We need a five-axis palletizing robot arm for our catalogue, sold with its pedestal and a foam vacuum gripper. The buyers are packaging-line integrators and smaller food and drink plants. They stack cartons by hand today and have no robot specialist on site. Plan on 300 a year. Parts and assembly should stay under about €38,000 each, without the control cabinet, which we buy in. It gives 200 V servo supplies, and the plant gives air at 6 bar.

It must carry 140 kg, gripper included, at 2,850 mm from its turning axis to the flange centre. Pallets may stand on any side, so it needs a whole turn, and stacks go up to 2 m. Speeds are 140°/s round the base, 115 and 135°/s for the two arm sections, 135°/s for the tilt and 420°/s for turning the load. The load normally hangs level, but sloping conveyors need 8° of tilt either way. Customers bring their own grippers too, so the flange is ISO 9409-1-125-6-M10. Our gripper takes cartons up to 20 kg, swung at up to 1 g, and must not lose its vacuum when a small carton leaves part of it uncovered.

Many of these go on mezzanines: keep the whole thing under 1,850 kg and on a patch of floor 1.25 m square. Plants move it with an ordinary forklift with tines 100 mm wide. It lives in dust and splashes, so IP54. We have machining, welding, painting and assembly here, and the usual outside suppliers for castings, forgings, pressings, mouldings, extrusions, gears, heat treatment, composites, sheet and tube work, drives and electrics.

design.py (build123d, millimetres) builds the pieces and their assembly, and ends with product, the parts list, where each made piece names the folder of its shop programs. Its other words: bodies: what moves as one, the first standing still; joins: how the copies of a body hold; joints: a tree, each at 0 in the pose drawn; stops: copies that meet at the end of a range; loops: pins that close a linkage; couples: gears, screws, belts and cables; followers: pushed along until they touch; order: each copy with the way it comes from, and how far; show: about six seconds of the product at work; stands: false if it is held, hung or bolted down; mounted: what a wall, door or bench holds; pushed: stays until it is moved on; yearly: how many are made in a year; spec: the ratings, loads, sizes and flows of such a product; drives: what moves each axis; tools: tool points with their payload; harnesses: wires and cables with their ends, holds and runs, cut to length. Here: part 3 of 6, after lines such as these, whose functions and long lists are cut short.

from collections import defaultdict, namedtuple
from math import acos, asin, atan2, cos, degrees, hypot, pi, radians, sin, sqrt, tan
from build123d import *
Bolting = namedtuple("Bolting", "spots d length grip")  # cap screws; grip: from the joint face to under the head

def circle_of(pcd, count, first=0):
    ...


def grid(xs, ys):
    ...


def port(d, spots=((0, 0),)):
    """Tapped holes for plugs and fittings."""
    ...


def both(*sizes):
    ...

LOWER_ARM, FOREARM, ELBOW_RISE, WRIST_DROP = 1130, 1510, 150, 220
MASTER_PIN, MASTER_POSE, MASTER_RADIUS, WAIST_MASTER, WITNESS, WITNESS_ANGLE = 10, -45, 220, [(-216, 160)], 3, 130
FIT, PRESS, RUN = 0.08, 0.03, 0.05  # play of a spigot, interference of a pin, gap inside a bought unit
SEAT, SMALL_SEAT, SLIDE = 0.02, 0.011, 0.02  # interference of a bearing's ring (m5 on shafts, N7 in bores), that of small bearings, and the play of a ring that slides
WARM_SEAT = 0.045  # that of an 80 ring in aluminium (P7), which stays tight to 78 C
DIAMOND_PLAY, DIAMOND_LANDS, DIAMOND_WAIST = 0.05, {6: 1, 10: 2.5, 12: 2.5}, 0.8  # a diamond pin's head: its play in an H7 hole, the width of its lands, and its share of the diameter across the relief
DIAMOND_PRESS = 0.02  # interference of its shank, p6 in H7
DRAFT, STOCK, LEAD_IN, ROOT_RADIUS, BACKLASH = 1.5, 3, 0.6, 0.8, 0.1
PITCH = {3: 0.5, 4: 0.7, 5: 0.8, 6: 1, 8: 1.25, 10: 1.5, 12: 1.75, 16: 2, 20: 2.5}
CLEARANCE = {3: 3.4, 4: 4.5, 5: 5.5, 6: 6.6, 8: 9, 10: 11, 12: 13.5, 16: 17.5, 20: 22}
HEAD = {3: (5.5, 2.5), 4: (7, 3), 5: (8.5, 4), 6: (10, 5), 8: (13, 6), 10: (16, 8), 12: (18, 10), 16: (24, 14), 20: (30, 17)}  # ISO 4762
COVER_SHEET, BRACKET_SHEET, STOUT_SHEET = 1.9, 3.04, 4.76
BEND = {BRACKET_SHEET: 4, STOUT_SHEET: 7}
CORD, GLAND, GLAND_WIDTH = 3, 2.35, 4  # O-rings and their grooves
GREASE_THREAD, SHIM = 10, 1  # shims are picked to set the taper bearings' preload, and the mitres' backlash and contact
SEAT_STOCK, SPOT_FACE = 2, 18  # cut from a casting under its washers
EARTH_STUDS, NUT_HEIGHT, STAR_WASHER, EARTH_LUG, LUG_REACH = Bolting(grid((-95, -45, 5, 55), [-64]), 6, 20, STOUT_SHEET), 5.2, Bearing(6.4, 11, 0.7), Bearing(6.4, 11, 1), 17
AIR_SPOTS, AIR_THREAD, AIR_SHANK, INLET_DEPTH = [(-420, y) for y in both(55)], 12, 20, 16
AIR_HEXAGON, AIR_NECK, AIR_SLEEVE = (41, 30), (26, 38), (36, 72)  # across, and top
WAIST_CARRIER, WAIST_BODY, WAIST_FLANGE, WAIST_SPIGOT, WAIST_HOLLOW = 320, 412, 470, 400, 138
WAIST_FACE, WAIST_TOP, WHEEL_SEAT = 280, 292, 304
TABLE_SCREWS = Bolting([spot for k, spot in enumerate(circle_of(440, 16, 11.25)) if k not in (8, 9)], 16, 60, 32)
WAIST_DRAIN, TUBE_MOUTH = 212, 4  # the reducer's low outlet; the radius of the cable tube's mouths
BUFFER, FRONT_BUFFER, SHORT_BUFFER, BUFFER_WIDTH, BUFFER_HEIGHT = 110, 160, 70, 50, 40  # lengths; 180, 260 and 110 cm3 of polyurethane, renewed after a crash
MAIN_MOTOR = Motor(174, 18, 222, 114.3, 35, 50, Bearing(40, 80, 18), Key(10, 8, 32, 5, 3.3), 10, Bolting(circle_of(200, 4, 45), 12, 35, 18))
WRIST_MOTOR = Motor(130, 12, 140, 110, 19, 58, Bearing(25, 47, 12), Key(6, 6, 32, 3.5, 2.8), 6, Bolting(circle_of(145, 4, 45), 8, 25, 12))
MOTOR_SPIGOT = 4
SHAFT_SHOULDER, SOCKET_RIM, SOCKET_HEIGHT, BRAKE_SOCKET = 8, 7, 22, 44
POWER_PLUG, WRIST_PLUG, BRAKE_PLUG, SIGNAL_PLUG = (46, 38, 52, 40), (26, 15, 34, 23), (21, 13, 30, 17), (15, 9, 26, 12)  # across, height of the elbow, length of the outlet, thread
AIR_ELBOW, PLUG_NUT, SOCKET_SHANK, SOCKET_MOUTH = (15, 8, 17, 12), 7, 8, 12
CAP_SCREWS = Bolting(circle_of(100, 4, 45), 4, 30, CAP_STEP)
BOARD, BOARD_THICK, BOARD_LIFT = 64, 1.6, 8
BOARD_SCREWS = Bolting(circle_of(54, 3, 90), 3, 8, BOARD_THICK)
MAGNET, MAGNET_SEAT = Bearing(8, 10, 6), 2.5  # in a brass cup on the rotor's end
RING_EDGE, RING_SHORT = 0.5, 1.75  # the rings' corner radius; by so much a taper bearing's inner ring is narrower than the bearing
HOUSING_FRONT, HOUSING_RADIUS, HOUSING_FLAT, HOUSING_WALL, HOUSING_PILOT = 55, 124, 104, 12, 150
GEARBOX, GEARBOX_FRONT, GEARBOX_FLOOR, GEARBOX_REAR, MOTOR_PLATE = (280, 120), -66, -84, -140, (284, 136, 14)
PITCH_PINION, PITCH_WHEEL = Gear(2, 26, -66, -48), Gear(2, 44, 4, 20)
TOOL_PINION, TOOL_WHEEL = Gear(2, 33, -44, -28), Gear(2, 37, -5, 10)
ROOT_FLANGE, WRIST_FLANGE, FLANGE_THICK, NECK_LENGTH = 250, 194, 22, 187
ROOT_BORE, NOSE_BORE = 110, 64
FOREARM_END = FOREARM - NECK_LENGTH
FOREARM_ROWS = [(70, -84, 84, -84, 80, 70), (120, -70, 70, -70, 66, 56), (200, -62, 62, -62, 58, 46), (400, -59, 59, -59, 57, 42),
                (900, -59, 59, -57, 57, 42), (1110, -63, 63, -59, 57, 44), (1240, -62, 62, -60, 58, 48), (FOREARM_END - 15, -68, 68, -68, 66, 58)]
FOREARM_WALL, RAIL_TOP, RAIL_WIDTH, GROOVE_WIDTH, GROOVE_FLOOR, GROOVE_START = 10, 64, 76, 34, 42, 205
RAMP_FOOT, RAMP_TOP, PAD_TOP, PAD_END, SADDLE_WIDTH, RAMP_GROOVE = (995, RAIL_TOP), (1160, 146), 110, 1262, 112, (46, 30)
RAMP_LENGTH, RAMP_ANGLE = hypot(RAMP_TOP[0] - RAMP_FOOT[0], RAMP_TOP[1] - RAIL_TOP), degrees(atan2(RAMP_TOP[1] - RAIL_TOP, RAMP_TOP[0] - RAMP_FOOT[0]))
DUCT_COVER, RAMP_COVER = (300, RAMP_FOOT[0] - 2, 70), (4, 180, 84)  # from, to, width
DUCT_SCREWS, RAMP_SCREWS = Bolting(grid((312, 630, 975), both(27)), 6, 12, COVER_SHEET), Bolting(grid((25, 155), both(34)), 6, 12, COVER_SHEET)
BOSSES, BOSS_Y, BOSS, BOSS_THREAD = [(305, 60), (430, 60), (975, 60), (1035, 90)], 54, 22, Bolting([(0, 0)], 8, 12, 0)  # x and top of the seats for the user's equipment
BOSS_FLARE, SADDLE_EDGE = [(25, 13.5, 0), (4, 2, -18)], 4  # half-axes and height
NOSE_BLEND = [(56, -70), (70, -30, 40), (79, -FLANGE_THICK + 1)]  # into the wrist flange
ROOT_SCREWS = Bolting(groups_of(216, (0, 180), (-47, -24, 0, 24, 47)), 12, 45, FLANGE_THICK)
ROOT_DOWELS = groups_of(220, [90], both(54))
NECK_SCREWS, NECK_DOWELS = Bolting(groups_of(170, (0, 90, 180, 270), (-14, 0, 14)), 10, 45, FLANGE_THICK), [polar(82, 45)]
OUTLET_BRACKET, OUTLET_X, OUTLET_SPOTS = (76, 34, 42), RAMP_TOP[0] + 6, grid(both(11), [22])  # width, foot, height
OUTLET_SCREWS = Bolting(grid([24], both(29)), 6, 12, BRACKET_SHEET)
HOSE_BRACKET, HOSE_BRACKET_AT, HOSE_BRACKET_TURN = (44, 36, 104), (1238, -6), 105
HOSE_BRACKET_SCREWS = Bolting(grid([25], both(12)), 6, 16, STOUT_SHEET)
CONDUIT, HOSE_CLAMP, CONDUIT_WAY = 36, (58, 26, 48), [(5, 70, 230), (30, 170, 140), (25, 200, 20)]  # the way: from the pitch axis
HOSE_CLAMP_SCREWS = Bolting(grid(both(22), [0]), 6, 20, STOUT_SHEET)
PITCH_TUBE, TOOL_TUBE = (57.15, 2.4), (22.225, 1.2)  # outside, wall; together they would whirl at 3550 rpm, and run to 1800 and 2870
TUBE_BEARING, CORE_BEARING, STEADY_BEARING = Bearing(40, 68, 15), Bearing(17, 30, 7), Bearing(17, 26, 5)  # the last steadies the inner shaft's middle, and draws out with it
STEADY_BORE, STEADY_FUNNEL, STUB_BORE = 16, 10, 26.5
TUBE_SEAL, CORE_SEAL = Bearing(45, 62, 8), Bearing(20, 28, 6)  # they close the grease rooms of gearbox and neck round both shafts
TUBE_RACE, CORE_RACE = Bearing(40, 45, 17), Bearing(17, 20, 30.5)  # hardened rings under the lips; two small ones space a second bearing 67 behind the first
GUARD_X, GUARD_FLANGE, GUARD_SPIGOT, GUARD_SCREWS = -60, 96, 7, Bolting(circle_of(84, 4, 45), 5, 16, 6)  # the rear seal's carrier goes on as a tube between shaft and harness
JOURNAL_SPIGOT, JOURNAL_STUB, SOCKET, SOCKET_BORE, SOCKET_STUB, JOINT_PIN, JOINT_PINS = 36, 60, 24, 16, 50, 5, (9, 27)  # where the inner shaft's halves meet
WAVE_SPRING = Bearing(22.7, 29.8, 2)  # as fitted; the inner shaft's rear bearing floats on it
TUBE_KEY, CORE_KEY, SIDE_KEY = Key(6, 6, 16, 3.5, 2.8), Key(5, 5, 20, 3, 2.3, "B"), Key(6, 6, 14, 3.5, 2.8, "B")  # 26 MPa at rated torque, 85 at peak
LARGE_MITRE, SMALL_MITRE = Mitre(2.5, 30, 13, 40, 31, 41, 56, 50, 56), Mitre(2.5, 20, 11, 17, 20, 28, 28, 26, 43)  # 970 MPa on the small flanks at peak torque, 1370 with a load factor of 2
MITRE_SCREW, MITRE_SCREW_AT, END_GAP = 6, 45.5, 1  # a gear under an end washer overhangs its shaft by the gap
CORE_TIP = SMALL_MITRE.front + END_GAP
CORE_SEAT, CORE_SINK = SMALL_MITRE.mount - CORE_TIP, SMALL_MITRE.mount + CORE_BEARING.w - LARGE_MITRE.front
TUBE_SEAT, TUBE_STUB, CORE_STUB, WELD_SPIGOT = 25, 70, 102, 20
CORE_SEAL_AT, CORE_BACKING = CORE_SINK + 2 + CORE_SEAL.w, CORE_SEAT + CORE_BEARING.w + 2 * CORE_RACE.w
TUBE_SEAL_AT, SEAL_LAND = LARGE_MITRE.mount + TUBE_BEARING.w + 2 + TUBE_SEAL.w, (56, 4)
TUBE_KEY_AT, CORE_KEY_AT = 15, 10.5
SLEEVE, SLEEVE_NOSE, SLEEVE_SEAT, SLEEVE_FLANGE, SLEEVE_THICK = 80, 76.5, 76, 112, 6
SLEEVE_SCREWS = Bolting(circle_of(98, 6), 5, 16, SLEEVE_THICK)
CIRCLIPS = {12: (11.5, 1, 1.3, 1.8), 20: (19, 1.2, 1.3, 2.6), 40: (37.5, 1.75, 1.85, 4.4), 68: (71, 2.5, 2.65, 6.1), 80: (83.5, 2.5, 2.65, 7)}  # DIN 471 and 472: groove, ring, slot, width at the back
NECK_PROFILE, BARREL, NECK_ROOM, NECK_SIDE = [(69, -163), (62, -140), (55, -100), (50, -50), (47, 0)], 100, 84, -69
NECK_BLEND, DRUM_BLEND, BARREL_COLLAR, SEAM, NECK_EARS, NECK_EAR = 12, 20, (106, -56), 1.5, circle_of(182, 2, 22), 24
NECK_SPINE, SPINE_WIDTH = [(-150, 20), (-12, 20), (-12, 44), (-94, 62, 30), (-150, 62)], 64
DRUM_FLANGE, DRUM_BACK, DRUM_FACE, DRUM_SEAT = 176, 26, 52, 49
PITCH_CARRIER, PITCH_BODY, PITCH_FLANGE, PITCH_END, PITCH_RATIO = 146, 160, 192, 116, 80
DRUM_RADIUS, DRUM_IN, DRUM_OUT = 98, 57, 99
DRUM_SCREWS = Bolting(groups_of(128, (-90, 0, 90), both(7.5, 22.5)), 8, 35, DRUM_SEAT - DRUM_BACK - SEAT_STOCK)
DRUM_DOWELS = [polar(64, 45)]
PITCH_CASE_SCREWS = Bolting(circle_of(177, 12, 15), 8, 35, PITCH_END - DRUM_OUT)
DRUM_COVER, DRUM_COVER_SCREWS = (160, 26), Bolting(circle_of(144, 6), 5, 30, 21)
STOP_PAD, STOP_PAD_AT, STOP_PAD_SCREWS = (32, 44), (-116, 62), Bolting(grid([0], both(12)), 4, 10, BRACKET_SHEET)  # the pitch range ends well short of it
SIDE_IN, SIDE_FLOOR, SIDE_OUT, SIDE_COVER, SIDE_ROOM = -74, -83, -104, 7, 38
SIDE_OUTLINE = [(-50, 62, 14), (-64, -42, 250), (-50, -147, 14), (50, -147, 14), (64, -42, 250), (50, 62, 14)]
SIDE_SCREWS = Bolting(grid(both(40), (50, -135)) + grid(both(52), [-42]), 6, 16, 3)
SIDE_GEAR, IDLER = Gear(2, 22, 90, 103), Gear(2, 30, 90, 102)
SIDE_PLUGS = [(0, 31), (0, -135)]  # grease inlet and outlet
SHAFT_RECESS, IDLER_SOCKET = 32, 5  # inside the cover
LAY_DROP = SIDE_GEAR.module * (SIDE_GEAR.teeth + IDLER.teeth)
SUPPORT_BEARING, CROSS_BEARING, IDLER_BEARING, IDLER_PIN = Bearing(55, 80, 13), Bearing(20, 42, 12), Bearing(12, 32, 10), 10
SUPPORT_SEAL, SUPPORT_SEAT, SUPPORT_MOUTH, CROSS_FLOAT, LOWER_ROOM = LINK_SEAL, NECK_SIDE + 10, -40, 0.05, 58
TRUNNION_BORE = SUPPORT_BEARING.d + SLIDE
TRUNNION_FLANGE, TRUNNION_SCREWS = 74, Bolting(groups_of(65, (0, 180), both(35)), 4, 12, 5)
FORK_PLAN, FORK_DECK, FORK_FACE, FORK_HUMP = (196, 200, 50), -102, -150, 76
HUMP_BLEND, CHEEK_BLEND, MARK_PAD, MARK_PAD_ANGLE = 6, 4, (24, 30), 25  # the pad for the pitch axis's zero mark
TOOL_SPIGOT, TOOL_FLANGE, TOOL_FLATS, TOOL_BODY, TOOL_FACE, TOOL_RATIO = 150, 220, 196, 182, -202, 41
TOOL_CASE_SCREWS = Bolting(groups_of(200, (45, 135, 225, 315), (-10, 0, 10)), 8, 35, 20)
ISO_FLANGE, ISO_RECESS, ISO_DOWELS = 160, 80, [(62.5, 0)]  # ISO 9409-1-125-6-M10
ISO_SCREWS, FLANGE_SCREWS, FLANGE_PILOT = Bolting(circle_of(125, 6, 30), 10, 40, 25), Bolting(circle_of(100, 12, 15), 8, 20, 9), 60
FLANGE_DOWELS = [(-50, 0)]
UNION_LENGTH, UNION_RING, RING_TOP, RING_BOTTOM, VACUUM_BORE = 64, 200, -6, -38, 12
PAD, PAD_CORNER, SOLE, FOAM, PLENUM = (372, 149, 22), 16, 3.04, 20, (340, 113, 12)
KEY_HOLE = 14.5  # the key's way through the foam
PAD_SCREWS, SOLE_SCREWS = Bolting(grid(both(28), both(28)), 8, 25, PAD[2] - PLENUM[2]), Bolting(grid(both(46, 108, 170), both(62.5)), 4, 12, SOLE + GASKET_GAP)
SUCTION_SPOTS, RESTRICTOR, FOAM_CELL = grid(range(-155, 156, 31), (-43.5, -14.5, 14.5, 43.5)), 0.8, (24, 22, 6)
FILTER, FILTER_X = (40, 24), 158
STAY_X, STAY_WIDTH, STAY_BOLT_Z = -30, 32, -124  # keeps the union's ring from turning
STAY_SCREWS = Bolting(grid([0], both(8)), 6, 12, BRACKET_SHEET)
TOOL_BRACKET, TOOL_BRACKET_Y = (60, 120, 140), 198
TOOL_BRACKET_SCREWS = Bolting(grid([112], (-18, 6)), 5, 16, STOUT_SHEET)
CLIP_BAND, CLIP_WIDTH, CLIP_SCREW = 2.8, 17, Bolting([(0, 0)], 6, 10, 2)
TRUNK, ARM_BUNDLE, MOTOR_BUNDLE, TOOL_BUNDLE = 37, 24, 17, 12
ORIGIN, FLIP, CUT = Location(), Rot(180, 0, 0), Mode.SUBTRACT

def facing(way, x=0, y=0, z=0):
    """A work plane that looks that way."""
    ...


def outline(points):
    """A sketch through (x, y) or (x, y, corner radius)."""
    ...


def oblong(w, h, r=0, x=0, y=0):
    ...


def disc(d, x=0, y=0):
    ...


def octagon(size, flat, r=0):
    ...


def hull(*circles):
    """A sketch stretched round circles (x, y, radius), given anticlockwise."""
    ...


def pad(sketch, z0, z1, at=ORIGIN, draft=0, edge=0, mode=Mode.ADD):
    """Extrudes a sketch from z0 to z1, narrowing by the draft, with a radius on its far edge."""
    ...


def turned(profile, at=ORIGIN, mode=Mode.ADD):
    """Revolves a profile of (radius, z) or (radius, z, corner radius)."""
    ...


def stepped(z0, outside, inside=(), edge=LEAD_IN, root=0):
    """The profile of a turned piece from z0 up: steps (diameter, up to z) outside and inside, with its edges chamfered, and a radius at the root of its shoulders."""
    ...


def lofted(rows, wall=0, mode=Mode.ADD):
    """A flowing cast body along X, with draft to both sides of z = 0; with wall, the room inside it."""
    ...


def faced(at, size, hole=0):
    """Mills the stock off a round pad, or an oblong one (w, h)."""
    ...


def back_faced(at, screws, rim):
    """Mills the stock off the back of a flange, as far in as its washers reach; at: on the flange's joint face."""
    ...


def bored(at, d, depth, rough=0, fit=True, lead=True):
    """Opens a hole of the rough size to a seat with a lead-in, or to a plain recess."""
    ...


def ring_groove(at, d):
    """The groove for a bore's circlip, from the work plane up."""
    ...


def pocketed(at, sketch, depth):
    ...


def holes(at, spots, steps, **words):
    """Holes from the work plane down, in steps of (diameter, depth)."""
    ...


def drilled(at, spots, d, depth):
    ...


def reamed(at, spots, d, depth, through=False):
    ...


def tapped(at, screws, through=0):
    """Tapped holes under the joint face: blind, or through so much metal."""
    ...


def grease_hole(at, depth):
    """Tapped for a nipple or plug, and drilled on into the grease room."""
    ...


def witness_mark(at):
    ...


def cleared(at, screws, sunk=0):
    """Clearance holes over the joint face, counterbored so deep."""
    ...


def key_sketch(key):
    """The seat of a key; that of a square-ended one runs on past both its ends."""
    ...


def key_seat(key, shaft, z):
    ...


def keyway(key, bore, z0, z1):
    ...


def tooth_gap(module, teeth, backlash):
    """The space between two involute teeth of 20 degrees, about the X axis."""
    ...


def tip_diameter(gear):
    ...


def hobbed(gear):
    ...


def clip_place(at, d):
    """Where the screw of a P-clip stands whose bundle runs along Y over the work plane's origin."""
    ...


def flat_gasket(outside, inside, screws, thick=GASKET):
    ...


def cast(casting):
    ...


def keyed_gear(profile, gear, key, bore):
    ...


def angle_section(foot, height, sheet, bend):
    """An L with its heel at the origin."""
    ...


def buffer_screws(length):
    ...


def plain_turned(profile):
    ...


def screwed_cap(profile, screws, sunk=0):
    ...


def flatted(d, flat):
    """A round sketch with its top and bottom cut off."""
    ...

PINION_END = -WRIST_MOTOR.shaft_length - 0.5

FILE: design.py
PITCH_PINION_PROFILE = stepped(PITCH_PINION.z0, [(tip_diameter(PITCH_PINION), PITCH_PINION.z1), (34, -SHAFT_SHOULDER)], [(28, PINION_END), (WRIST_MOTOR.shaft, -SHAFT_SHOULDER)], root=ROOT_RADIUS)
TOOL_PINION_PROFILE = stepped(PINION_END, [(34, TOOL_PINION.z0), (tip_diameter(TOOL_PINION), TOOL_PINION.z1), (34, -SHAFT_SHOULDER)], [(WRIST_MOTOR.shaft, -SHAFT_SHOULDER)], root=ROOT_RADIUS)
PITCH_WHEEL_PROFILE = stepped(PITCH_WHEEL.z0, [(tip_diameter(PITCH_WHEEL), PITCH_WHEEL.z1), (54, TUBE_SEAT)], [(TUBE_BEARING.d, TUBE_SEAT)], root=ROOT_RADIUS)
TOOL_WHEEL_PROFILE = stepped(TOOL_WHEEL.z0, [(tip_diameter(TOOL_WHEEL), TOOL_WHEEL.z1), (28, CORE_SEAT - 1), (24, CORE_SEAT)], [(24, -END_GAP), (CORE_BEARING.d, CORE_SEAT)], root=ROOT_RADIUS)


def make_pitch_pinion():
    return keyed_gear(PITCH_PINION_PROFILE, PITCH_PINION, WRIST_MOTOR.key, WRIST_MOTOR.shaft)


def make_tool_pinion():
    return keyed_gear(TOOL_PINION_PROFILE, TOOL_PINION, WRIST_MOTOR.key, WRIST_MOTOR.shaft)


def make_pitch_wheel():
    return keyed_gear(PITCH_WHEEL_PROFILE, PITCH_WHEEL, TUBE_KEY, TUBE_BEARING.d)


def make_tool_wheel():
    return keyed_gear(TOOL_WHEEL_PROFILE, TOOL_WHEEL, CORE_KEY, CORE_BEARING.d)


RAMP = Pos(RAMP_FOOT[0], 0, RAIL_TOP) * Rot(0, -RAMP_ANGLE, 0)
OUTLET_PLACE, HOSE_BRACKET_PLACE = Pos(OUTLET_X, 0, PAD_TOP), Pos(*HOSE_BRACKET_AT, PAD_TOP) * Rot(0, 0, HOSE_BRACKET_TURN + 180)
FOREARM_CLIP = Pos(HOUSING_FRONT + 9, 0, HOUSING_FLAT) * Rot(0, 0, 90)


def flared_boss(top):
    """It widens along the arm toward the parting, and runs out into the wall below it."""
    foot, tip = (Wire([Edge.make_ellipse(a, b, Plane.XY.offset(z))]) for a, b, z in BOSS_FLARE)
    return Solid.make_loft([tip, foot, Wire.make_circle(BOSS / 2, Plane.XY.offset(top))], ruled=True)


def forearm_casting():
    along, across = facing("+X"), facing("-Y")
    with BuildPart() as saddle:
        pad(oblong(FOREARM_END - RAMP_FOOT[0] + 200, SADDLE_WIDTH, x=(FOREARM_END + RAMP_FOOT[0]) / 2 - 60), 0, RAMP_TOP[1] + 1, draft=2)
        pad(outline([(RAMP_FOOT[0] - RAIL_TOP / tan(radians(RAMP_ANGLE)), 0), (FOREARM_END - 12, 0), (FOREARM_END - 12, 62), (PAD_END, PAD_TOP, 10),
                     (RAMP_TOP[0] + 3, PAD_TOP, 2), (*RAMP_TOP, 5)]), *both(SADDLE_WIDTH), across, mode=Mode.INTERSECT)
        fillet(saddle.edges().filter_by(Axis.Y, reverse=True).filter_by_position(Axis.Z, RAIL_TOP, RAMP_TOP[1]), SADDLE_EDGE)
    with BuildPart() as outside:
        lofted(FOREARM_ROWS)
        pad(flatted(ROOT_FLANGE, HOUSING_FLAT), HOUSING_FRONT - STOCK, HOUSING_FRONT + FLANGE_THICK + SEAT_STOCK, along, edge=4)
        pad(disc(WRIST_FLANGE), FOREARM_END + STOCK, FOREARM_END - FLANGE_THICK, along, edge=4)
        pad(oblong(RAMP_FOOT[0] + 60 - DUCT_COVER[0], RAIL_WIDTH + 4, 10, x=(RAMP_FOOT[0] + 48 + DUCT_COVER[0]) / 2), 10, RAIL_TOP, draft=2, edge=2)
        add(saddle.part)
        turned([(0, NOSE_BLEND[0][1]), *NOSE_BLEND, (0, NOSE_BLEND[-1][1])], facing("+X", FOREARM_END))
        add([Pos(x, y) * flared_boss(top) for (x, top), y in grid(BOSSES, both(BOSS_Y))])
    with BuildPart() as room:
        lofted([(x, y0, y1, z0, GROOVE_FLOOR if x > 150 else z1 - 8, r) for x, y0, y1, z0, z1, r in FOREARM_ROWS], FOREARM_WALL)
        pad(disc(ROOT_BORE), HOUSING_FRONT - 30, FOREARM_ROWS[0][0] + 4, along)
        pad(disc(NOSE_BORE), FOREARM_ROWS[-1][0] - 4, FOREARM_END + 30, along)
        pad(outline([(RAMP_FOOT[0] + 10, 20), (FOREARM_END - 32, 20), (FOREARM_END - 32, 58, 10), (PAD_END - 4, PAD_TOP - 20, 10), (RAMP_TOP[0] - 12, PAD_TOP - 20, 10)]),
            *both(SADDLE_WIDTH / 2 - 15), across)
    return outside.part, room.part


def forearm_groove():
    """The way of the tool's lines along the forearm's back."""
    pad(oblong(RAMP_FOOT[0] + 40 - GROOVE_START, GROOVE_WIDTH + 4, 12, x=(RAMP_FOOT[0] + 40 + GROOVE_START) / 2), RAIL_TOP + 30, GROOVE_FLOOR, draft=3, edge=4, mode=CUT)
    pad(outline([(-RAMP_GROOVE[0] / 2 + 2, -RAMP_GROOVE[1], 4), (RAMP_GROOVE[0] / 2 - 2, -RAMP_GROOVE[1], 4), (RAMP_GROOVE[0] / 2, 1), (-RAMP_GROOVE[0] / 2, 1)]),
        30, RAMP_LENGTH + 5, RAMP * facing("+X"), mode=CUT)


def make_forearm():
    rear, front = facing("-X", HOUSING_FRONT), facing("+X", FOREARM_END)
    with BuildPart() as forearm:
        cast(forearm_casting())
        forearm_groove()
        faced(rear, ROOT_FLANGE + 2, 100)
        bored(rear, HOUSING_PILOT, 6, 100)
        back_faced(rear, ROOT_SCREWS, ROOT_FLANGE)
        cleared(rear * Pos(0, 0, -FLANGE_THICK), ROOT_SCREWS)
        reamed(rear, ROOT_DOWELS, 10, FLANGE_THICK, through=True)
        faced(front, WRIST_FLANGE + 2, 50)
        bored(front, SLEEVE_FLANGE, SLEEVE_THICK, 50)
        tapped(front * Pos(0, 0, -SLEEVE_THICK), SLEEVE_SCREWS)
        tapped(front, NECK_SCREWS, through=FLANGE_THICK)
        reamed(front, NECK_DOWELS, 10, 10)
        tapped(Pos(0, 0, RAIL_TOP), DUCT_SCREWS)
        tapped(RAMP, RAMP_SCREWS)
        for (x, top), y in grid(BOSSES, both(BOSS_Y)):
            tapped(Pos(x, y, top), BOSS_THREAD)
        tapped(OUTLET_PLACE, OUTLET_SCREWS)
        tapped(HOSE_BRACKET_PLACE, HOSE_BRACKET_SCREWS)
        tapped(clip_place(FOREARM_CLIP, TOOL_BUNDLE), CLIP_SCREW)
    return forearm.part


PILOT_RING_PROFILE = stepped(-8, [(HOUSING_PILOT - FIT, 5.8)], [(HOUSING_PILOT - 14, 5.8)], edge=1)


def make_pilot_ring():
    return plain_turned(PILOT_RING_PROFILE)


def flat_cover(size, screws):
    with BuildPart() as cover:
        pad(oblong(size[1] - size[0], size[2], 4, x=(size[0] + size[1]) / 2), 0, COVER_SHEET)
        cleared(ORIGIN, screws)
    return cover.part


def make_duct_cover():
    return flat_cover(DUCT_COVER, DUCT_SCREWS)


def make_ramp_cover():
    return flat_cover(RAMP_COVER, RAMP_SCREWS)


def angle_bracket(size, foot_screws, spots, d):
    """A bent L: its foot runs along X, its upright stands at x = 0 with holes at the spots."""
    width, foot, height = size
    with BuildPart() as bracket:
        pad(angle_section(foot, height, foot_screws.grip, BEND[foot_screws.grip]), *both(width / 2), facing("-Y"))
        cleared(ORIGIN, foot_screws)
        drilled(facing("-X"), spots, d, foot_screws.grip)
    return bracket.part


def make_outlet_bracket():
    return angle_bracket(OUTLET_BRACKET, OUTLET_SCREWS, OUTLET_SPOTS, 12.2)


HOSE_CLAMP_SEAT = facing("-X", z=HOSE_BRACKET[2] - 32) * Rot(0, 0, 90)
TOOL_CLAMP_SEATS = [facing("+X", STOUT_SHEET, 0, z) for z in (TOOL_BRACKET[2] - 16, 56)]


def make_hose_bracket():
    return angle_bracket(HOSE_BRACKET, HOSE_BRACKET_SCREWS, [(0, HOSE_CLAMP_SEAT.position.Z + x) for x, _ in HOSE_CLAMP_SCREWS.spots], CLEARANCE[6])


def make_tool_bracket():
    return angle_bracket(TOOL_BRACKET, TOOL_BRACKET_SCREWS, [(x, seat.position.Z) for seat in TOOL_CLAMP_SEATS for x, _ in HOSE_CLAMP_SCREWS.spots], CLEARANCE[6])


# ================================================================ Nested drive shafts
TUBE_TIPS = (GEARBOX_FLOOR - TUBE_SEAT, FOREARM - LARGE_MITRE.front)
CORE_TIPS = (TUBE_TIPS[0] + CORE_SINK - WAVE_SPRING.w - CORE_BEARING.w - CORE_SEAT, FOREARM - CORE_TIP)
PITCH_TUBE_LENGTH = TUBE_TIPS[1] - TUBE_TIPS[0] - 2 * TUBE_STUB
TOOL_TUBE_LENGTH = (CORE_TIPS[1] - CORE_TIPS[0] - SOCKET_STUB - JOURNAL_STUB + JOURNAL_SPIGOT) / 2 - CORE_STUB


def round_tube(size, length):
    return plain_turned(stepped(0, [(size[0], length)], [(size[0] - 2 * size[1], length)], edge=0))


def make_pitch_tube():
    return round_tube(PITCH_TUBE, PITCH_TUBE_LENGTH)


def make_tool_tube():
    return round_tube(TOOL_TUBE, TOOL_TUBE_LENGTH)


PITCH_PLUG, TOOL_PLUG = (d - 2 * wall - 0.1 for d, wall in (PITCH_TUBE, TOOL_TUBE))
STEADY_SEAT, STEADY_LENGTH = (STEADY_BEARING.od + RUN) / 2, STEADY_BORE + STEADY_FUNNEL  # its hard coat takes up half of the play
STEADY_PROFILE = [*stepped(0, [(PITCH_PLUG, STEADY_LENGTH)])[:-2], (STEADY_SEAT + STEADY_FUNNEL, STEADY_LENGTH), (STEADY_SEAT, STEADY_BORE), (STEADY_SEAT, LEAD_IN), (STEADY_SEAT + LEAD_IN, 0)]


def make_steady_ring():
    """Its funnel leads the inner shaft's middle bearing in."""
    return plain_turned(STEADY_PROFILE)


def grooved(d, z0, over):
    """The steps of a seat that ends in a circlip's groove at z0."""
    return [(d + over, z0), (CIRCLIPS[d][0], z0 + CIRCLIPS[d][2])]


PITCH_STUB_PROFILE = stepped(0, [*grooved(TUBE_BEARING.d, PITCH_WHEEL.z0 - CIRCLIPS[40][2], SEAT), (TUBE_BEARING.d + SEAT, TUBE_SEAT + TUBE_BEARING.w + TUBE_RACE.w), (57, TUBE_STUB), (PITCH_PLUG, TUBE_STUB + WELD_SPIGOT)],
                             [(CORE_BEARING.od + SLIDE, CORE_SINK), (CORE_SEAL.od, CORE_SEAL_AT), (STUB_BORE, TUBE_STUB + 6), (STEADY_BEARING.od + SLIDE, TUBE_STUB + WELD_SPIGOT)])
TOOL_STUB_PROFILE = stepped(0, [(CORE_BEARING.d + SMALL_SEAT, CORE_BACKING + STEADY_BEARING.w), (19, CORE_BACKING + STEADY_BEARING.w + 2), (22, CORE_STUB), (TOOL_PLUG, CORE_STUB + WELD_SPIGOT)])
JOURNAL_SHOULDER = JOURNAL_SPIGOT + END_GAP + STEADY_BEARING.w
JOURNAL_PROFILE = stepped(0, [(SOCKET_BORE - SLIDE, JOURNAL_SPIGOT), (STEADY_BEARING.d + SMALL_SEAT, JOURNAL_SHOULDER), (19, JOURNAL_SHOULDER + 2), (22, JOURNAL_STUB), (TOOL_PLUG, JOURNAL_STUB + WELD_SPIGOT)])
SOCKET_PROFILE = stepped(0, [(SOCKET, SOCKET_STUB - 8), (22, SOCKET_STUB), (TOOL_PLUG, SOCKET_STUB + WELD_SPIGOT)], [(SOCKET_BORE, JOURNAL_SPIGOT), (13, SOCKET_STUB + WELD_SPIGOT)])
CORE_SCREW = Bolting([(0, 0)], 5, 16, 3)


def make_pitch_stub():
    with BuildPart() as stub:
        turned(PITCH_STUB_PROFILE)
        key_seat(TUBE_KEY, TUBE_BEARING.d, TUBE_KEY_AT)
    return stub.part


def make_tool_stub():
    with BuildPart() as stub:
        turned(TOOL_STUB_PROFILE)
        key_seat(CORE_KEY, CORE_BEARING.d, CORE_KEY_AT)
        tapped(facing("-Z"), CORE_SCREW)
    return stub.part


def joint_half(profile, d):
    """The pins' holes are reamed through both halves together."""
    with BuildPart() as half:
        turned(profile)
        reamed(facing("+X", d / 2), [(0, z) for z in JOINT_PINS], JOINT_PIN, d, through=True)
    return half.part


def make_steady_journal():
    return joint_half(JOURNAL_PROFILE, SOCKET_BORE)


def make_steady_socket():
    return joint_half(SOCKET_PROFILE, SOCKET)


def seal_seat(z, end):
    """The steps of a bore round the pitch shaft, with a land for its seal's back at z."""
    return [(TUBE_SEAL.od, z), (SEAL_LAND[0], z + SEAL_LAND[1]), (TUBE_SEAL.od, end)]


SLEEVE_PROFILE = stepped(LARGE_MITRE.mount - 6.5, [(SLEEVE_NOSE, NECK_LENGTH - SLEEVE_SEAT + 1), (SLEEVE - FIT / 2, NECK_LENGTH), (SLEEVE_FLANGE - FIT, NECK_LENGTH + SLEEVE_THICK)],
                         [*grooved(TUBE_BEARING.od, LARGE_MITRE.mount - CIRCLIPS[68][2], SLIDE), (TUBE_BEARING.od + SLIDE, LARGE_MITRE.mount + TUBE_BEARING.w),
                          *seal_seat(TUBE_SEAL_AT, NECK_LENGTH + SLEEVE_THICK)])
GUARD_PROFILE = stepped(-GUARD_SPIGOT, [(TUBE_BEARING.od - SLIDE, 0), (GUARD_FLANGE, GUARD_SCREWS.grip), (70, HOUSING_FRONT - GUARD_X)], seal_seat(TUBE_SEAL.w + 1 - GUARD_SPIGOT, HOUSING_FRONT - GUARD_X))


def make_shaft_guard():
    return screwed_cap(GUARD_PROFILE, GUARD_SCREWS)


def make_bearing_sleeve():
    with BuildPart() as sleeve:
        turned(SLEEVE_PROFILE)
        cleared(Pos(0, 0, NECK_LENGTH), SLEEVE_SCREWS)
    return sleeve.part


# ================================================================ Wrist
STOP_PAD_SEAT = Pos(STOP_PAD_AT[0], 0, STOP_PAD_AT[1])
STAY_SEAT = facing("+Y", STAY_X, DRUM_OUT, STAY_BOLT_Z)
# Flush grease plugs; a nipple takes the inlet's place for a change. The neck's room drains through the pitch reducer too, the fork's through the tool reducer
NECK_PORTS = [facing("-Z", 0, -25, -BARREL / 2), facing("-Z", -85, 0, -54)]  # inlet and vent
FORK_PORT, PITCH_OUTLET, TOOL_OUTLET = facing("-X", -97, 0, -128), Pos(38, 0, PITCH_END), facing("-X", -TOOL_FLATS / 2, 0, FORK_FACE - 10)


def wrist_neck_casting():
    along, across, back = facing("+X"), facing("+Y"), -NECK_LENGTH - STOCK
    with BuildPart() as spine:
        pad(oblong(2 * NECK_LENGTH, SPINE_WIDTH), 0, STOP_PAD_AT[1] + 1, draft=5)
        pad(outline(NECK_SPINE), *both(SPINE_WIDTH), facing("-Y"), mode=Mode.INTERSECT)
        fillet(spine.edges().filter_by(Axis.Y, reverse=True).filter_by_position(Axis.Z, BARREL / 2, BARREL), 4)
    with BuildPart() as outside:
        turned([(0, back), (WRIST_FLANGE / 2 - SEAM - STOCK, back), (WRIST_FLANGE / 2, SEAM - NECK_LENGTH), (WRIST_FLANGE / 2, FLANGE_THICK + SEAT_STOCK - NECK_LENGTH, 4), (*NECK_PROFILE[0], 6),
                *[(*p, 150) for p in NECK_PROFILE[1:-1]], NECK_PROFILE[-1], (0, 0)], along)
        pad(disc(BARREL), NECK_SIDE - STOCK, DRUM_OUT, across)
        fillet(outside.edges(Select.NEW), NECK_BLEND)
        pad(disc(DRUM_FLANGE - 8), DRUM_FACE, DRUM_OUT, across, mode=CUT)
        turned([(0, DRUM_BACK - DRUM_BLEND - 1), (BARREL / 2 - 1, DRUM_BACK - DRUM_BLEND - 1), (BARREL / 2 - 1, DRUM_BACK, DRUM_BLEND), (DRUM_FLANGE / 2, DRUM_BACK, 8),
                (DRUM_FLANGE / 2, DRUM_FACE + STOCK), (0, DRUM_FACE + STOCK)], across)
        pad(disc(BARREL_COLLAR[0]), NECK_SIDE - STOCK, BARREL_COLLAR[1], across, edge=4)
        add(spine.part)
        for spot in NECK_EARS:
            pad(disc(NECK_EAR, *spot), 2 * SEAM - NECK_LENGTH, FLANGE_THICK - 1 - NECK_LENGTH, along, edge=3)
    with BuildPart() as room:
        turned([(0, back - 20), (SLEEVE / 2 - STOCK, back - 20), (SLEEVE / 2 - STOCK, SLEEVE_SEAT - 1 - NECK_LENGTH), (NECK_ROOM / 2 - 0.5, SLEEVE_SEAT - 1 - NECK_LENGTH), (NECK_ROOM / 2 - 0.5, 0), (0, 0)], along)
        turned([(0, NECK_SIDE - 20), (33, NECK_SIDE - 20), (33, SUPPORT_MOUTH - 7), (NECK_ROOM / 2, SUPPORT_MOUTH + 2), (NECK_ROOM / 2, DRUM_FACE + 20), (0, DRUM_FACE + 20)], across)
    return outside.part, room.part


def make_wrist_neck():
    rear, drum, side = facing("-X", -NECK_LENGTH), facing("+Y", y=DRUM_FACE), facing("-Y", y=NECK_SIDE)
    with BuildPart() as neck:
        cast(wrist_neck_casting())
        faced(rear, WRIST_FLANGE + 2, SLEEVE - 10)
        bored(rear, SLEEVE_FLANGE, SLEEVE_THICK, SLEEVE - 2 * STOCK, fit=False)  # clears the heads of the sleeve's screws
        bored(rear * Pos(0, 0, -SLEEVE_THICK), SLEEVE, SLEEVE_SEAT - SLEEVE_THICK, SLEEVE - 2 * STOCK)
        back_faced(rear, NECK_SCREWS, WRIST_FLANGE)
        cleared(rear * Pos(0, 0, -FLANGE_THICK), NECK_SCREWS)
        reamed(rear, [(-x, y) for x, y in NECK_DOWELS], 10, 11)
        faced(drum, 2 * DRUM_RADIUS + 6, NECK_ROOM - 4)
        bored(drum, PITCH_CARRIER, DRUM_FACE - DRUM_SEAT, NECK_ROOM - 4)
        bored(facing("+Y", y=SUPPORT_MOUTH), SUPPORT_BEARING.od - WARM_SEAT, SUPPORT_MOUTH - SUPPORT_SEAT, 64, lead=False)  # in one set-up with the reducer's seat; a cast cone leads in
        ring_groove(facing("+Y", y=SUPPORT_SEAT + SUPPORT_BEARING.w), SUPPORT_BEARING.od)
        cleared(facing("+Y", y=DRUM_BACK + SEAT_STOCK), DRUM_SCREWS)
        reamed(facing("+Y", y=DRUM_SEAT), DRUM_DOWELS, 10, 10)
        faced(side, BARREL_COLLAR[0] + 2, 60)
        bored(side, SUPPORT_SEAL.od, SUPPORT_SEAT - NECK_SIDE + 1, 62)
        holes(facing("-Y", y=DRUM_BACK - DRUM_BLEND / 2), DRUM_SCREWS.spots, [(SPOT_FACE, SEAT_STOCK + DRUM_BLEND / 2)], flat=True)
        witness_mark(Rot(0, -WITNESS_ANGLE, 0) * facing("+X", DRUM_FLANGE / 2, DRUM_FACE - 6))
        for place in NECK_PORTS:
            tapped(place, port(GREASE_THREAD), through=14)
        tapped(STOP_PAD_SEAT, STOP_PAD_SCREWS)
    return neck.part


def make_stop_pad():
    with BuildPart() as plate:
        pad(oblong(*STOP_PAD, 3), 0, BRACKET_SHEET)
        cleared(ORIGIN, STOP_PAD_SCREWS)
    return plate.part


def wrist_fork_casting():
    side, low = facing("-Y"), FORK_FACE - STOCK
    with BuildPart() as outside:
        pad(oblong(*FORK_PLAN, y=-2), low, FORK_DECK, draft=3, edge=16)
        pad(hull((0, -LAY_DROP, FORK_HUMP / 2), (-55, FORK_DECK - 14, 12), (55, FORK_DECK - 14, 12)), -SIDE_FLOOR, -12, side, edge=10)
        fillet(outside.edges(Select.NEW), HUMP_BLEND)
        pad(hull((0, 0, DRUM_RADIUS), (-46, low + 22, 16), (46, low + 22, 16)), -DRUM_OUT - STOCK, -DRUM_IN, side, edge=5)
        fillet(outside.edges(Select.NEW), CHEEK_BLEND)
        pad(outline(SIDE_OUTLINE), STOCK - SIDE_OUT, -SIDE_IN, side, edge=5)
        pad(oblong(*MARK_PAD, 4), -8, 3, Rot(0, -MARK_PAD_ANGLE, 0) * facing("+X", DRUM_RADIUS, (DRUM_IN + DRUM_OUT) / 2), draft=5)
    with BuildPart() as room:
        pad(disc(PITCH_BODY - 2 * STOCK), -DRUM_OUT - 20, 5 - DRUM_IN, side)
        pad(disc(SUPPORT_BEARING.d - 2 * STOCK, 0, -LAY_DROP), 12, 20 - SIDE_OUT, side)
        pad(disc(LOWER_ROOM - 2 * STOCK), low - 15, -LAY_DROP - 8)
    return outside.part, room.part


def make_wrist_fork():
    side, floor, drum, under = facing("-Y", y=SIDE_OUT), facing("-Y", y=SIDE_FLOOR), facing("+Y", y=DRUM_OUT), facing("-Z", z=FORK_FACE)
    with BuildPart() as fork:
        cast(wrist_fork_casting())
        faced(under, (FORK_PLAN[0] + 4, FORK_PLAN[1] + 20))
        bored(under, TOOL_SPIGOT, 9, 40)
        bored(under, LOWER_ROOM, -FORK_FACE - LAY_DROP - 5, fit=False)
        tapped(under, TOOL_CASE_SCREWS)
        faced(drum * Pos(0, 26), (2 * DRUM_RADIUS + 4, 2 * DRUM_RADIUS + 58))
        bored(drum, PITCH_BODY, DRUM_OUT - DRUM_IN + 1, PITCH_BODY - 2 * STOCK)
        tapped(drum, PITCH_CASE_SCREWS)
        tapped(STAY_SEAT, STAY_SCREWS)
        faced(side * Pos(0, -42), (132, 214))
        pocketed(side, hull((0, 0, SIDE_ROOM), (0, -LAY_DROP, SIDE_ROOM)), SIDE_FLOOR - SIDE_OUT)
        bored(floor, TRUNNION_BORE, SIDE_IN - SIDE_FLOOR + 1)
        bored(floor * Pos(0, -LAY_DROP), TRUNNION_BORE, -SIDE_FLOOR - 9, 40)
        tapped(floor, TRUNNION_SCREWS, through=SIDE_IN - SIDE_FLOOR)
        tapped(floor * Pos(0, -LAY_DROP), TRUNNION_SCREWS)
        reamed(floor, [(0, -LAY_DROP / 2)], IDLER_PIN, SIDE_IN - SIDE_FLOOR, through=True)
        tapped(side, SIDE_SCREWS)
        grease_hole(FORK_PORT, FORK_PLAN[0] / 2 - LOWER_ROOM / 2)
        witness_mark(Rot(0, -WITNESS_ANGLE, 0) * facing("+X", DRUM_RADIUS, DRUM_IN + 9))
    return fork.part


def make_side_cover():
    with BuildPart() as cover:
        pad(outline(SIDE_OUTLINE), 0, SIDE_COVER)
        for drop in (0, LAY_DROP):
            bored(facing("-Z", y=-drop), SHAFT_RECESS, 3.5, fit=False)
        bored(facing("-Z", y=-LAY_DROP / 2), IDLER_BEARING.d + RUN, IDLER_SOCKET)  # carries the idler pin's outer end
        tapped(facing("-Z"), port(6, [(x, -y) for x, y in SIDE_PLUGS]), through=SIDE_COVER)
        cleared(ORIGIN, SIDE_SCREWS, sunk=SIDE_COVER - SIDE_SCREWS.grip)
    return cover.part


DRUM_COVER_PROFILE = stepped(0, [DRUM_COVER], [(124, DRUM_COVER[1] - 5), (0, DRUM_COVER[1])], edge=2)


def make_drum_cover():
    return screwed_cap(DRUM_COVER_PROFILE, DRUM_COVER_SCREWS, sunk=DRUM_COVER[1] - DRUM_COVER_SCREWS.grip)


TRUNNION_END = TRUNNION_SCREWS.grip - SIDE_FLOOR
CROSS_COLLAR = (SMALL_MITRE.mount + CROSS_BEARING.w, TRUNNION_END - CROSS_BEARING.w)  # between the two bearings
TRUNNION_PROFILE = stepped(SMALL_MITRE.mount, [(SUPPORT_BEARING.d - SLIDE, -SIDE_FLOOR), (TRUNNION_FLANGE, TRUNNION_END)],
                           [(CROSS_BEARING.od + SLIDE, CROSS_COLLAR[0]), (38, CROSS_COLLAR[1] - CROSS_FLOAT), (CROSS_BEARING.od + SLIDE, TRUNNION_END)])


def make_trunnion():
    with BuildPart() as trunnion:
        turned(TRUNNION_PROFILE)
        cleared(Pos(0, 0, -SIDE_FLOOR), TRUNNION_SCREWS)
    return trunnion.part


CROSS_SHAFT_PROFILE = stepped(CORE_TIP, [(SMALL_MITRE.bore + SMALL_SEAT, SMALL_MITRE.mount + 1.5), (CROSS_BEARING.d + SMALL_SEAT, CROSS_COLLAR[0]), (25, CROSS_COLLAR[1]),
                                         *grooved(CROSS_BEARING.d, SIDE_GEAR.z1, SMALL_SEAT), (CROSS_BEARING.d + SMALL_SEAT, SIDE_GEAR.z1 + 4)])
SIDE_KEY_AT = (TRUNNION_END + SIDE_GEAR.z1) / 2


def make_cross_shaft():
    with BuildPart() as shaft:
        turned(CROSS_SHAFT_PROFILE)
        key_seat(CORE_KEY, SMALL_MITRE.bore, CORE_TIP + CORE_KEY_AT)
        tapped(facing("-Z", z=CORE_TIP), CORE_SCREW)
        key_seat(SIDE_KEY, CROSS_BEARING.d, SIDE_KEY_AT)
    return shaft.part


SIDE_GEAR_PROFILE = stepped(TRUNNION_END, [(29, SIDE_GEAR.z0), (tip_diameter(SIDE_GEAR), SIDE_GEAR.z1)], [(CROSS_BEARING.d, SIDE_GEAR.z1)])


def make_side_gear():
    return keyed_gear(SIDE_GEAR_PROFILE, SIDE_GEAR, SIDE_KEY, CROSS_BEARING.d)


IDLER_SEAT = IDLER.z1 - IDLER_BEARING.w
IDLER_PROFILE = stepped(IDLER.z0, [(tip_diameter(IDLER), IDLER.z1)], [(28, IDLER_SEAT), (IDLER_BEARING.od - SMALL_SEAT, IDLER.z1)])


def make_idler():
    with BuildPart() as idler:
        turned(IDLER_PROFILE)
        hobbed(IDLER)
    return idler.part

IDLER_PIN_PROFILE = stepped(-SIDE_IN, [(IDLER_PIN + PRESS, -SIDE_FLOOR), (18, IDLER_SEAT), *grooved(IDLER_BEARING.d, IDLER.z1, -SLIDE), (IDLER_BEARING.d - SLIDE, IDLER_SOCKET - SIDE_OUT - 0.5)])


def make_idler_pin():
    return plain_turned(IDLER_PIN_PROFILE)


FLANGE_HEIGHT = WRIST_DROP + TOOL_FACE
TOOL_FLANGE_PROFILE = stepped(0, [(ISO_FLANGE, FLANGE_HEIGHT), (FLANGE_PILOT - FIT, FLANGE_HEIGHT + 3)], [(ISO_RECESS, 8), (40, FLANGE_HEIGHT + 3)])


def make_tool_flange():
    with BuildPart() as flange:
        turned(TOOL_FLANGE_PROFILE)
        cleared(facing("-Z", z=FLANGE_HEIGHT), FLANGE_SCREWS, sunk=FLANGE_HEIGHT - FLANGE_SCREWS.grip)
        tapped(facing("-Z"), ISO_SCREWS, through=FLANGE_HEIGHT)
        reamed(facing("-Z"), ISO_DOWELS, 10, 10)
        reamed(Pos(0, 0, FLANGE_HEIGHT), FLANGE_DOWELS, 6, 10)
        witness_mark(facing("-X", -ISO_FLANGE / 2, 0, FLANGE_HEIGHT - 6))
    return flange.part


# ================================================================ Gripper
RING_MIDDLE = (RING_TOP + RING_BOTTOM) / 2
STAY_REACH = WRIST_DROP - RING_MIDDLE + STAY_BOLT_Z


def make_union_stay():
    with BuildPart() as stay:
        pad(oblong(STAY_WIDTH, STAY_REACH + 34, 4, y=STAY_REACH / 2), 0, BRACKET_SHEET)
        for y in (0, STAY_REACH):
            cleared(Pos(0, y), STAY_SCREWS)
    return stay.part


def make_gripper_body():
    under = facing("-Z", z=-PAD[2])
    with BuildPart() as body:
        pad(oblong(*PAD[:2], PAD_CORNER), -PAD[2], 0)
        pocketed(under, oblong(*PLENUM[:2], 12), PLENUM[2])
        cleared(facing("-Z"), PAD_SCREWS)
        drilled(facing("-Z", z=-PAD_SCREWS.grip), [(0, 0)], VACUUM_BORE, PAD_SCREWS.grip + 1)
        tapped(facing("-Z", z=-PAD_SCREWS.grip), port(AIR_THREAD, [(FILTER_X, 0)]), through=PAD_SCREWS.grip)
        tapped(under, SOLE_SCREWS)
    return body.part


def make_sole_gasket():
    return flat_gasket(oblong(*PAD[:2], PAD_CORNER), oblong(*PLENUM[:2], 12), SOLE_SCREWS)


def make_gripper_sole():
    with BuildPart() as sole:
        pad(oblong(*PAD[:2], PAD_CORNER), 0, SOLE)
        drilled(Pos(0, 0, SOLE), SUCTION_SPOTS, RESTRICTOR, SOLE + 1)
        cleared(ORIGIN, SOLE_SCREWS)
    return sole.part


def make_foam_mat():
    with BuildPart() as mat:
        pad(oblong(*PAD[:2], PAD_CORNER), 0, FOAM)
        for spot in SUCTION_SPOTS:
            pad(oblong(*FOAM_CELL, *spot), 0, FOAM, mode=CUT)
        drilled(Pos(0, 0, FOAM), SOLE_SCREWS.spots, KEY_HOLE, FOAM)
    return mat.part


# ================================================================ Standard parts
def hexagon(across):
    return outline(circle_of(across / cos(radians(30)), 6))


def ring(d, od, w):
    return plain_turned(stepped(0, [(od, w)], [(d, w)], edge=0))


def cap_screw(d, length):
    with BuildPart() as screw:
        tip, head = min(0.6, 0.4 * PITCH[d]), HEAD[d][0] / 2
        turned([(0, -length), (d / 2 - tip, -length), (d / 2, tip - length), (d / 2, 0), (head, 0), (head, 0.9 * d), (0.88 * head, d), (0, d)])
        pad(hexagon(HEAD[d][1]), 0.45 * d, d, mode=CUT)
    return screw.part


def set_screw(d, length):
    with BuildPart() as screw:
        turned(stepped(-length, [(d, 0)]))
        pad(hexagon(d / 2), -0.4 * length, 0, mode=CUT)
    return screw.part


def dowel(d, length):
    return plain_turned(stepped(0, [(d, length)]))


def diamond_pin(d, length):
    """Its head bears on two lands, and is relieved along X."""
    flanks = [(DIAMOND_LANDS[d] / 2, -d / 2), (DIAMOND_WAIST * d / 2, 0), (DIAMOND_LANDS[d] / 2, d / 2)]
    with BuildPart() as pin:
        add(dowel(d - DIAMOND_PLAY, length))
        pad(outline(flanks + [(-x, -y) for x, y in flanks]), length / 2, length, mode=Mode.INTERSECT)
        add(dowel(d + DIAMOND_PRESS, length / 2))
    return pin.part


def parallel_key(key):
    with BuildPart() as piece:
        pad(key_sketch(key) if key.form == "A" else oblong(key.w, key.length), 0, key.h)
    return piece.part


def circlip(d):
    """It tapers from its back to its gap."""
    groove, thick, _, back = CIRCLIPS[d]
    reach = back if groove < d else -back
    rims = sorted((disc(groove), disc(groove + 1.6 * reach, 0.2 * reach)), key=lambda rim: rim.area)
    with BuildPart() as clip:
        pad(rims[1], 0, thick)
        pad(rims[0], 0, thick, mode=CUT)
        pad(oblong(d, 0.15 * d, x=-d / 2), 0, thick, mode=CUT)
    return clip.part


def ball_ring(bearing, inner):
    """The inner ring with the balls, or the outer ring, of a sealed deep groove ball bearing."""
    r, w = (lambda share: (bearing.d + share * (bearing.od - bearing.d)) / 2), bearing.w
    race = lambda gap: [(r(0.76) + gap, 0.25 * w), (r(0.85) + gap, 0.4 * w), (r(0.85) + gap, 0.6 * w), (r(0.76) + gap, 0.75 * w)]
    if inner:
        return plain_turned([(r(0), 0, RING_EDGE), (r(0.27), 0), (r(0.27), 0.25 * w), *race(0), (r(0.27), 0.75 * w), (r(0.27), w), (r(0), w, RING_EDGE)])
    return plain_turned([(r(1), 0, RING_EDGE), (r(0.76) + 0.03, 0), *race(0.03), (r(0.76) + 0.03, w), (r(1), w, RING_EDGE)])


def taper_ring(bearing, inner):
    """The cone with its rollers, or the cup, of a taper roller bearing; the cup's back lies on z = 0."""
    r, w = (lambda share: (bearing.d + share * (bearing.od - bearing.d)) / 2), bearing.w
    race = lambda z, gap=0: (r(0.62) + z * tan(radians(15)) + gap, z)
    if inner:
        return plain_turned([(r(0), RING_SHORT, 3 * RING_EDGE), (r(0.25), RING_SHORT), (r(0.25), 0.22 * w), race(0.12 * w), race(0.74 * w), (r(0.45), 0.84 * w), (r(0.45), w), (r(0), w, 3 * RING_EDGE)])
    return plain_turned([race(0, 0.03), (r(1), 0, 3 * RING_EDGE), (r(1), 0.78 * w), race(0.78 * w, 0.03)])


def lip_seal(seal):
    r, h = seal.d / 2, (seal.od - seal.d) / 2
    shape = [(0.93, 0), (1, 0.1), (1, 1), (0.74, 1), (0.74, 0.28), (0.32, 0.28), (0.36, 0.9), (0.2, 0.95), (0, 0.72), (0.18, 0.28), (0.2, 0)]
    return plain_turned([(r + a * h, b * seal.w) for a, b in shape])


def seal_race(race):
    return plain_turned(stepped(0, [(race.od, race.w)], [(race.d, race.w)], edge=0.3))


def o_ring(bore):
    with BuildPart() as seal:
        Torus((bore + CORD) / 2, CORD / 2)
    return seal.part


def p_clip(d):
    middle, hole = d / 2 + CLIP_BAND, clip_place(ORIGIN, d).position.X
    with BuildPart() as clip:
        pad(disc(2 * middle, 0, middle), *both(CLIP_WIDTH / 2), facing("-Y"))
        pad(oblong(hole + 7, CLIP_WIDTH - 2, x=(hole + 7) / 2), 0, CLIP_SCREW.grip)
        pad(disc(d, 0, middle), *both(CLIP_WIDTH / 2), facing("-Y"), mode=CUT)
        cleared(Pos(hole, 0), CLIP_SCREW)
    return clip.part


def grommet(hole, wall, bundle):
    return plain_turned(stepped(-wall - 3, [(hole + 4, -wall), (hole, 0), (hole + 4, 3)], [(bundle, 3)]))


def make_hose_clamp():
    with BuildPart() as clamp:
        pad(outline([(-HOSE_CLAMP[0] / 2, 0), (HOSE_CLAMP[0] / 2, 0), (HOSE_CLAMP[0] / 2, HOSE_CLAMP[2], 18), (-HOSE_CLAMP[0] / 2, HOSE_CLAMP[2], 18)]), *both(HOSE_CLAMP[1] / 2), facing("-Y"))
        pad(disc(CONDUIT, 0, HOSE_CLAMP[2] / 2), *both(HOSE_CLAMP[1] / 2), facing("-Y"), mode=CUT)
        tapped(FLIP, HOSE_CLAMP_SCREWS)
    return clamp.part


def stop_buffer(length):
    """A block bonded to a steel plate."""
    with BuildPart() as block:
        pad(oblong(length, BUFFER_WIDTH, 4), 0, BUFFER_HEIGHT, edge=2)
        cleared(ORIGIN, screws := buffer_screws(length), sunk=BUFFER_HEIGHT - screws.grip)
    return block.part


def make_grease_nipple():
    with BuildPart() as nipple:
        turned(stepped(-7, [(GREASE_THREAD, 2), (4.5, 8), (6.5, 13)]))
        pad(hexagon(13), 0, 4)
    return nipple.part


def fitting(inside=SOCKET_SHANK, outside=SOCKET_MOUTH, across=AIR_THREAD):
    """A panel socket or an air fitting with an M12 shank."""
    with BuildPart() as piece:
        turned(stepped(-inside, [(AIR_THREAD, 0), (across + 2, 3), (across, outside)]))
        pad(hexagon(across + 4), 0, 4)
        pad(disc(6), -inside, outside, mode=CUT)
    return piece.part


def make_air_inlet():
    with BuildPart() as inlet:
        turned(stepped(-AIR_SHANK, [(AIR_THREAD, 0), AIR_NECK, AIR_SLEEVE]))
        pad(hexagon(AIR_HEXAGON[0]), 0, AIR_HEXAGON[1])
        pad(disc(6), -AIR_SHANK, AIR_SLEEVE[1], mode=CUT)
    return inlet.part


def hex_nut(d, across, height):
    with BuildPart() as nut:
        pad(hexagon(across), 0, height)
        pad(disc(d), 0, height, mode=CUT)
    return nut.part


def make_earth_lug():
    with BuildPart() as lug:
        pad(hull((0, 0, EARTH_LUG.od / 2), (0, LUG_REACH - 6, 2)), 0, EARTH_LUG.w)
        pad(disc(7.5, 0, -EARTH_LUG.w / 2), LUG_REACH - 7, LUG_REACH, facing("+Y"))
        pad(disc(EARTH_LUG.d), 0, EARTH_LUG.w, mode=CUT)
    return lug.part


def panel_box(size, screws, inside, outside):
    """A flanged housing that stands in a cut-out of the connector plate."""
    x, y = screws.spots[-1]
    with BuildPart() as box:
        pad(oblong(*size[:2], 3), -inside, outside, edge=2)
        pad(oblong(max(2 * x + 10, size[0] + 8), 2 * y + 10, 4), 0, screws.grip)
        cleared(ORIGIN, screws)
    return box.part


MITRE_SCREW_SEAT = facing("+Y", 0, LARGE_MITRE.hub / 2, MITRE_SCREW_AT)


def mitre_gear(mitre):
    """Its cone's apex lies at the origin."""
    pitch, slant = mitre.module * mitre.teeth / 2, mitre.module / sqrt(2)
    small = 1 - mitre.face / (pitch * sqrt(2))
    back_cone = Location(Plane((0, 0, 2 * pitch), x_dir=(1, 0, -1), z_dir=(1, 0, 1)))
    gap = back_cone * tooth_gap(mitre.module, mitre.teeth * sqrt(2), BACKLASH)
    cutter = Solid.make_loft([gap.scale(f, about=(0, 0, 0)) for f in (small - 0.1, 1.05)], ruled=True)
    with BuildPart() as gear:
        turned([(mitre.bore / 2, mitre.front), (2 * pitch * small - mitre.front, mitre.front), ((pitch + slant) * small, (pitch - slant) * small), (pitch + slant, pitch - slant),
                (2 * pitch - mitre.back, mitre.back), (mitre.hub / 2, mitre.back), (mitre.hub / 2, mitre.mount - 3), (mitre.step / 2, mitre.mount - SHIM), (mitre.bore / 2, mitre.mount - SHIM)])
        add([Rot(0, 0, 360 * (k + 0.5) / mitre.teeth) * cutter for k in range(mitre.teeth)], mode=CUT)
        keyway(TUBE_KEY if mitre is LARGE_MITRE else CORE_KEY, mitre.bore, mitre.front, mitre.mount)
        if mitre is LARGE_MITRE:
            drilled(MITRE_SCREW_SEAT, [(0, 0)], MITRE_SCREW, mitre.hub / 2)
    return gear.part


# ================================================================ Servo motors: flange on z = 0, shaft toward -z, sockets toward -y
def motor_sizes(motor):
    """The stator's outside and bore, and where its stack and the brake begin and end."""
    return 0.86 * motor.size, 0.52 * motor.size, motor.flange + 22, motor.length - 2 * motor.flange - 42, motor.length - 2 * motor.flange - 22, motor.length - motor.flange


def power_plug(motor):
    return POWER_PLUG if motor is MAIN_MOTOR else WRIST_PLUG


def power_socket(motor):
    return facing("-Y", 0, -motor.size / 2 - SOCKET_HEIGHT, motor.length - power_plug(motor)[3] / 2 - 2 * SOCKET_RIM) * Rot(0, 0, -90)


BRAKE_SEAT = facing("-Y", -26, -MAIN_MOTOR.size / 2 - 12, BRAKE_SOCKET) * Rot(0, 0, 90)


def motor_housing(motor):
    stator, _, _, _, _, shield = motor_sizes(motor)
    with BuildPart() as housing:
        pad(octagon(motor.size, 0.88 * motor.size, 3), 0, motor.flange)
        pad(octagon(motor.size - 1, 0.42 * motor.size, 6), motor.flange, motor.length, edge=2)
        pad(disc(motor.spigot - FIT), -MOTOR_SPIGOT, 0)
        thread = power_plug(motor)[3]
        pad(oblong(thread + 2 * SOCKET_RIM, thread + 2 * SOCKET_RIM, 4), -SOCKET_HEIGHT - 2, -12, power_socket(motor))
        pad(disc(thread), -12, 0, power_socket(motor))
        if motor is MAIN_MOTOR:
            turned(stepped(-14, [(22, -PLUG_NUT - 1), (BRAKE_PLUG[3], 0)]), BRAKE_SEAT)
        pad(disc(stator), motor.flange, shield, mode=CUT)
        pad(disc(motor.bearing.od), 0, motor.length, mode=CUT)
        pad(disc(motor.bearing.d + 1), -MOTOR_SPIGOT, 0, mode=CUT)
        for spot in BOARD_SCREWS.spots:  # the encoder's posts stand on the rear bearing's cover
            pad(disc(6, *spot), motor.length, motor.length + BOARD_LIFT)
        turned(stepped(motor.length, [(84, motor.length + 2)], [(12, motor.length + 2)]))
        tapped(Pos(0, 0, motor.length + BOARD_LIFT), BOARD_SCREWS)
        tapped(Pos(0, 0, motor.length), CAP_SCREWS)
        cleared(ORIGIN, motor.screws)
    return housing.part


def motor_stator(motor):
    od, bore, z0, z1, _, _ = motor_sizes(motor)
    return plain_turned(stepped(z0 - 16, [(od - 14, z0), (od, z1), (od - 14, z1 + 16)], [(bore + 6, z0), (bore, z1), (bore + 6, z1 + 16)], edge=3))


def motor_brake(motor):
    od, bore, _, _, z0, z1 = motor_sizes(motor)
    return plain_turned(stepped(z0, [(od - 10, z1)], [(motor.bearing.d + 16, z0 + 5), (bore + 24, z0 + 11), (motor.bearing.od + 2, z1)]))


def motor_rotor(motor):
    _, bore, z0, z1, brake, shield = motor_sizes(motor)
    seat, shaft = motor.bearing.d - 2 * RUN, motor.bearing.d + 8
    with BuildPart() as rotor:
        turned(stepped(-motor.shaft_length, [(motor.shaft, -SHAFT_SHOULDER), (seat, motor.flange + RUN), (shaft, z0), (bore - 2, z1), (shaft, brake + 5.3), (bore + 20, brake + 10.7),
                                             (shaft, shield - RUN), (seat, motor.length - 1), (MAGNET.d, motor.length - 1 + MAGNET_SEAT)]))
        key_seat(motor.key, motor.shaft, motor_key_at(motor))
        tapped(facing("-Z", z=-motor.shaft_length), tip_screw(motor))
    return rotor.part


def make_magnet():
    return plain_turned(stepped(0, [(MAGNET.od, MAGNET.w)], [(MAGNET.d + RUN, MAGNET_SEAT), (0, MAGNET.w)], edge=0))


def motor_key_at(motor):
    return -SHAFT_SHOULDER - 5 - motor.key.length / 2


def tip_screw(motor, grip=None):
    grip = grip or motor.tip_screw / 2 - 0.5
    return Bolting([(0, 0)], motor.tip_screw, 5 * round((grip + 2 * motor.tip_screw) / 5) + (motor.tip_screw == 6), grip)


def angled_plug(size):
    """Its coupling nut draws it onto the socket's mouth; the cable leaves toward +X."""
    d, height, outlet, thread = size
    with BuildPart() as plug:
        turned(stepped(-PLUG_NUT, [(d + 2, 0.2 * height), (d, height + d / 2)], [(thread, 0), (0, height + d / 2)]))
        turned(stepped(0, [(d - 3, outlet - 8), (d - 6, outlet)]), facing("+X", z=height))
    return plug.part


# ================================================================ Cycloidal reducers: case, carrier and input, without discs, pins, bearings and seals
WAIST_OUTLET = facing("-X", -WAIST_BODY / 2, 0, WAIST_DRAIN)


def waist_case():
    with BuildPart() as case:
        turned(stepped(198, [(WAIST_BODY, WAIST_FACE - 30), (WAIST_FLANGE, WAIST_FACE), (WAIST_SPIGOT - FIT, WAIST_FACE + 8)],
                       [(WAIST_CARRIER + 2 * RUN, 220 - RUN), (360 + 2 * RUN, 266 + RUN), (WAIST_CARRIER + 2 * RUN, WAIST_FACE + 8)]))
        tapped(Pos(0, 0, WAIST_FACE), TABLE_SCREWS, through=30)
        grease_hole(WAIST_OUTLET, (WAIST_BODY - WAIST_CARRIER) / 2 + 1)
    return case.part
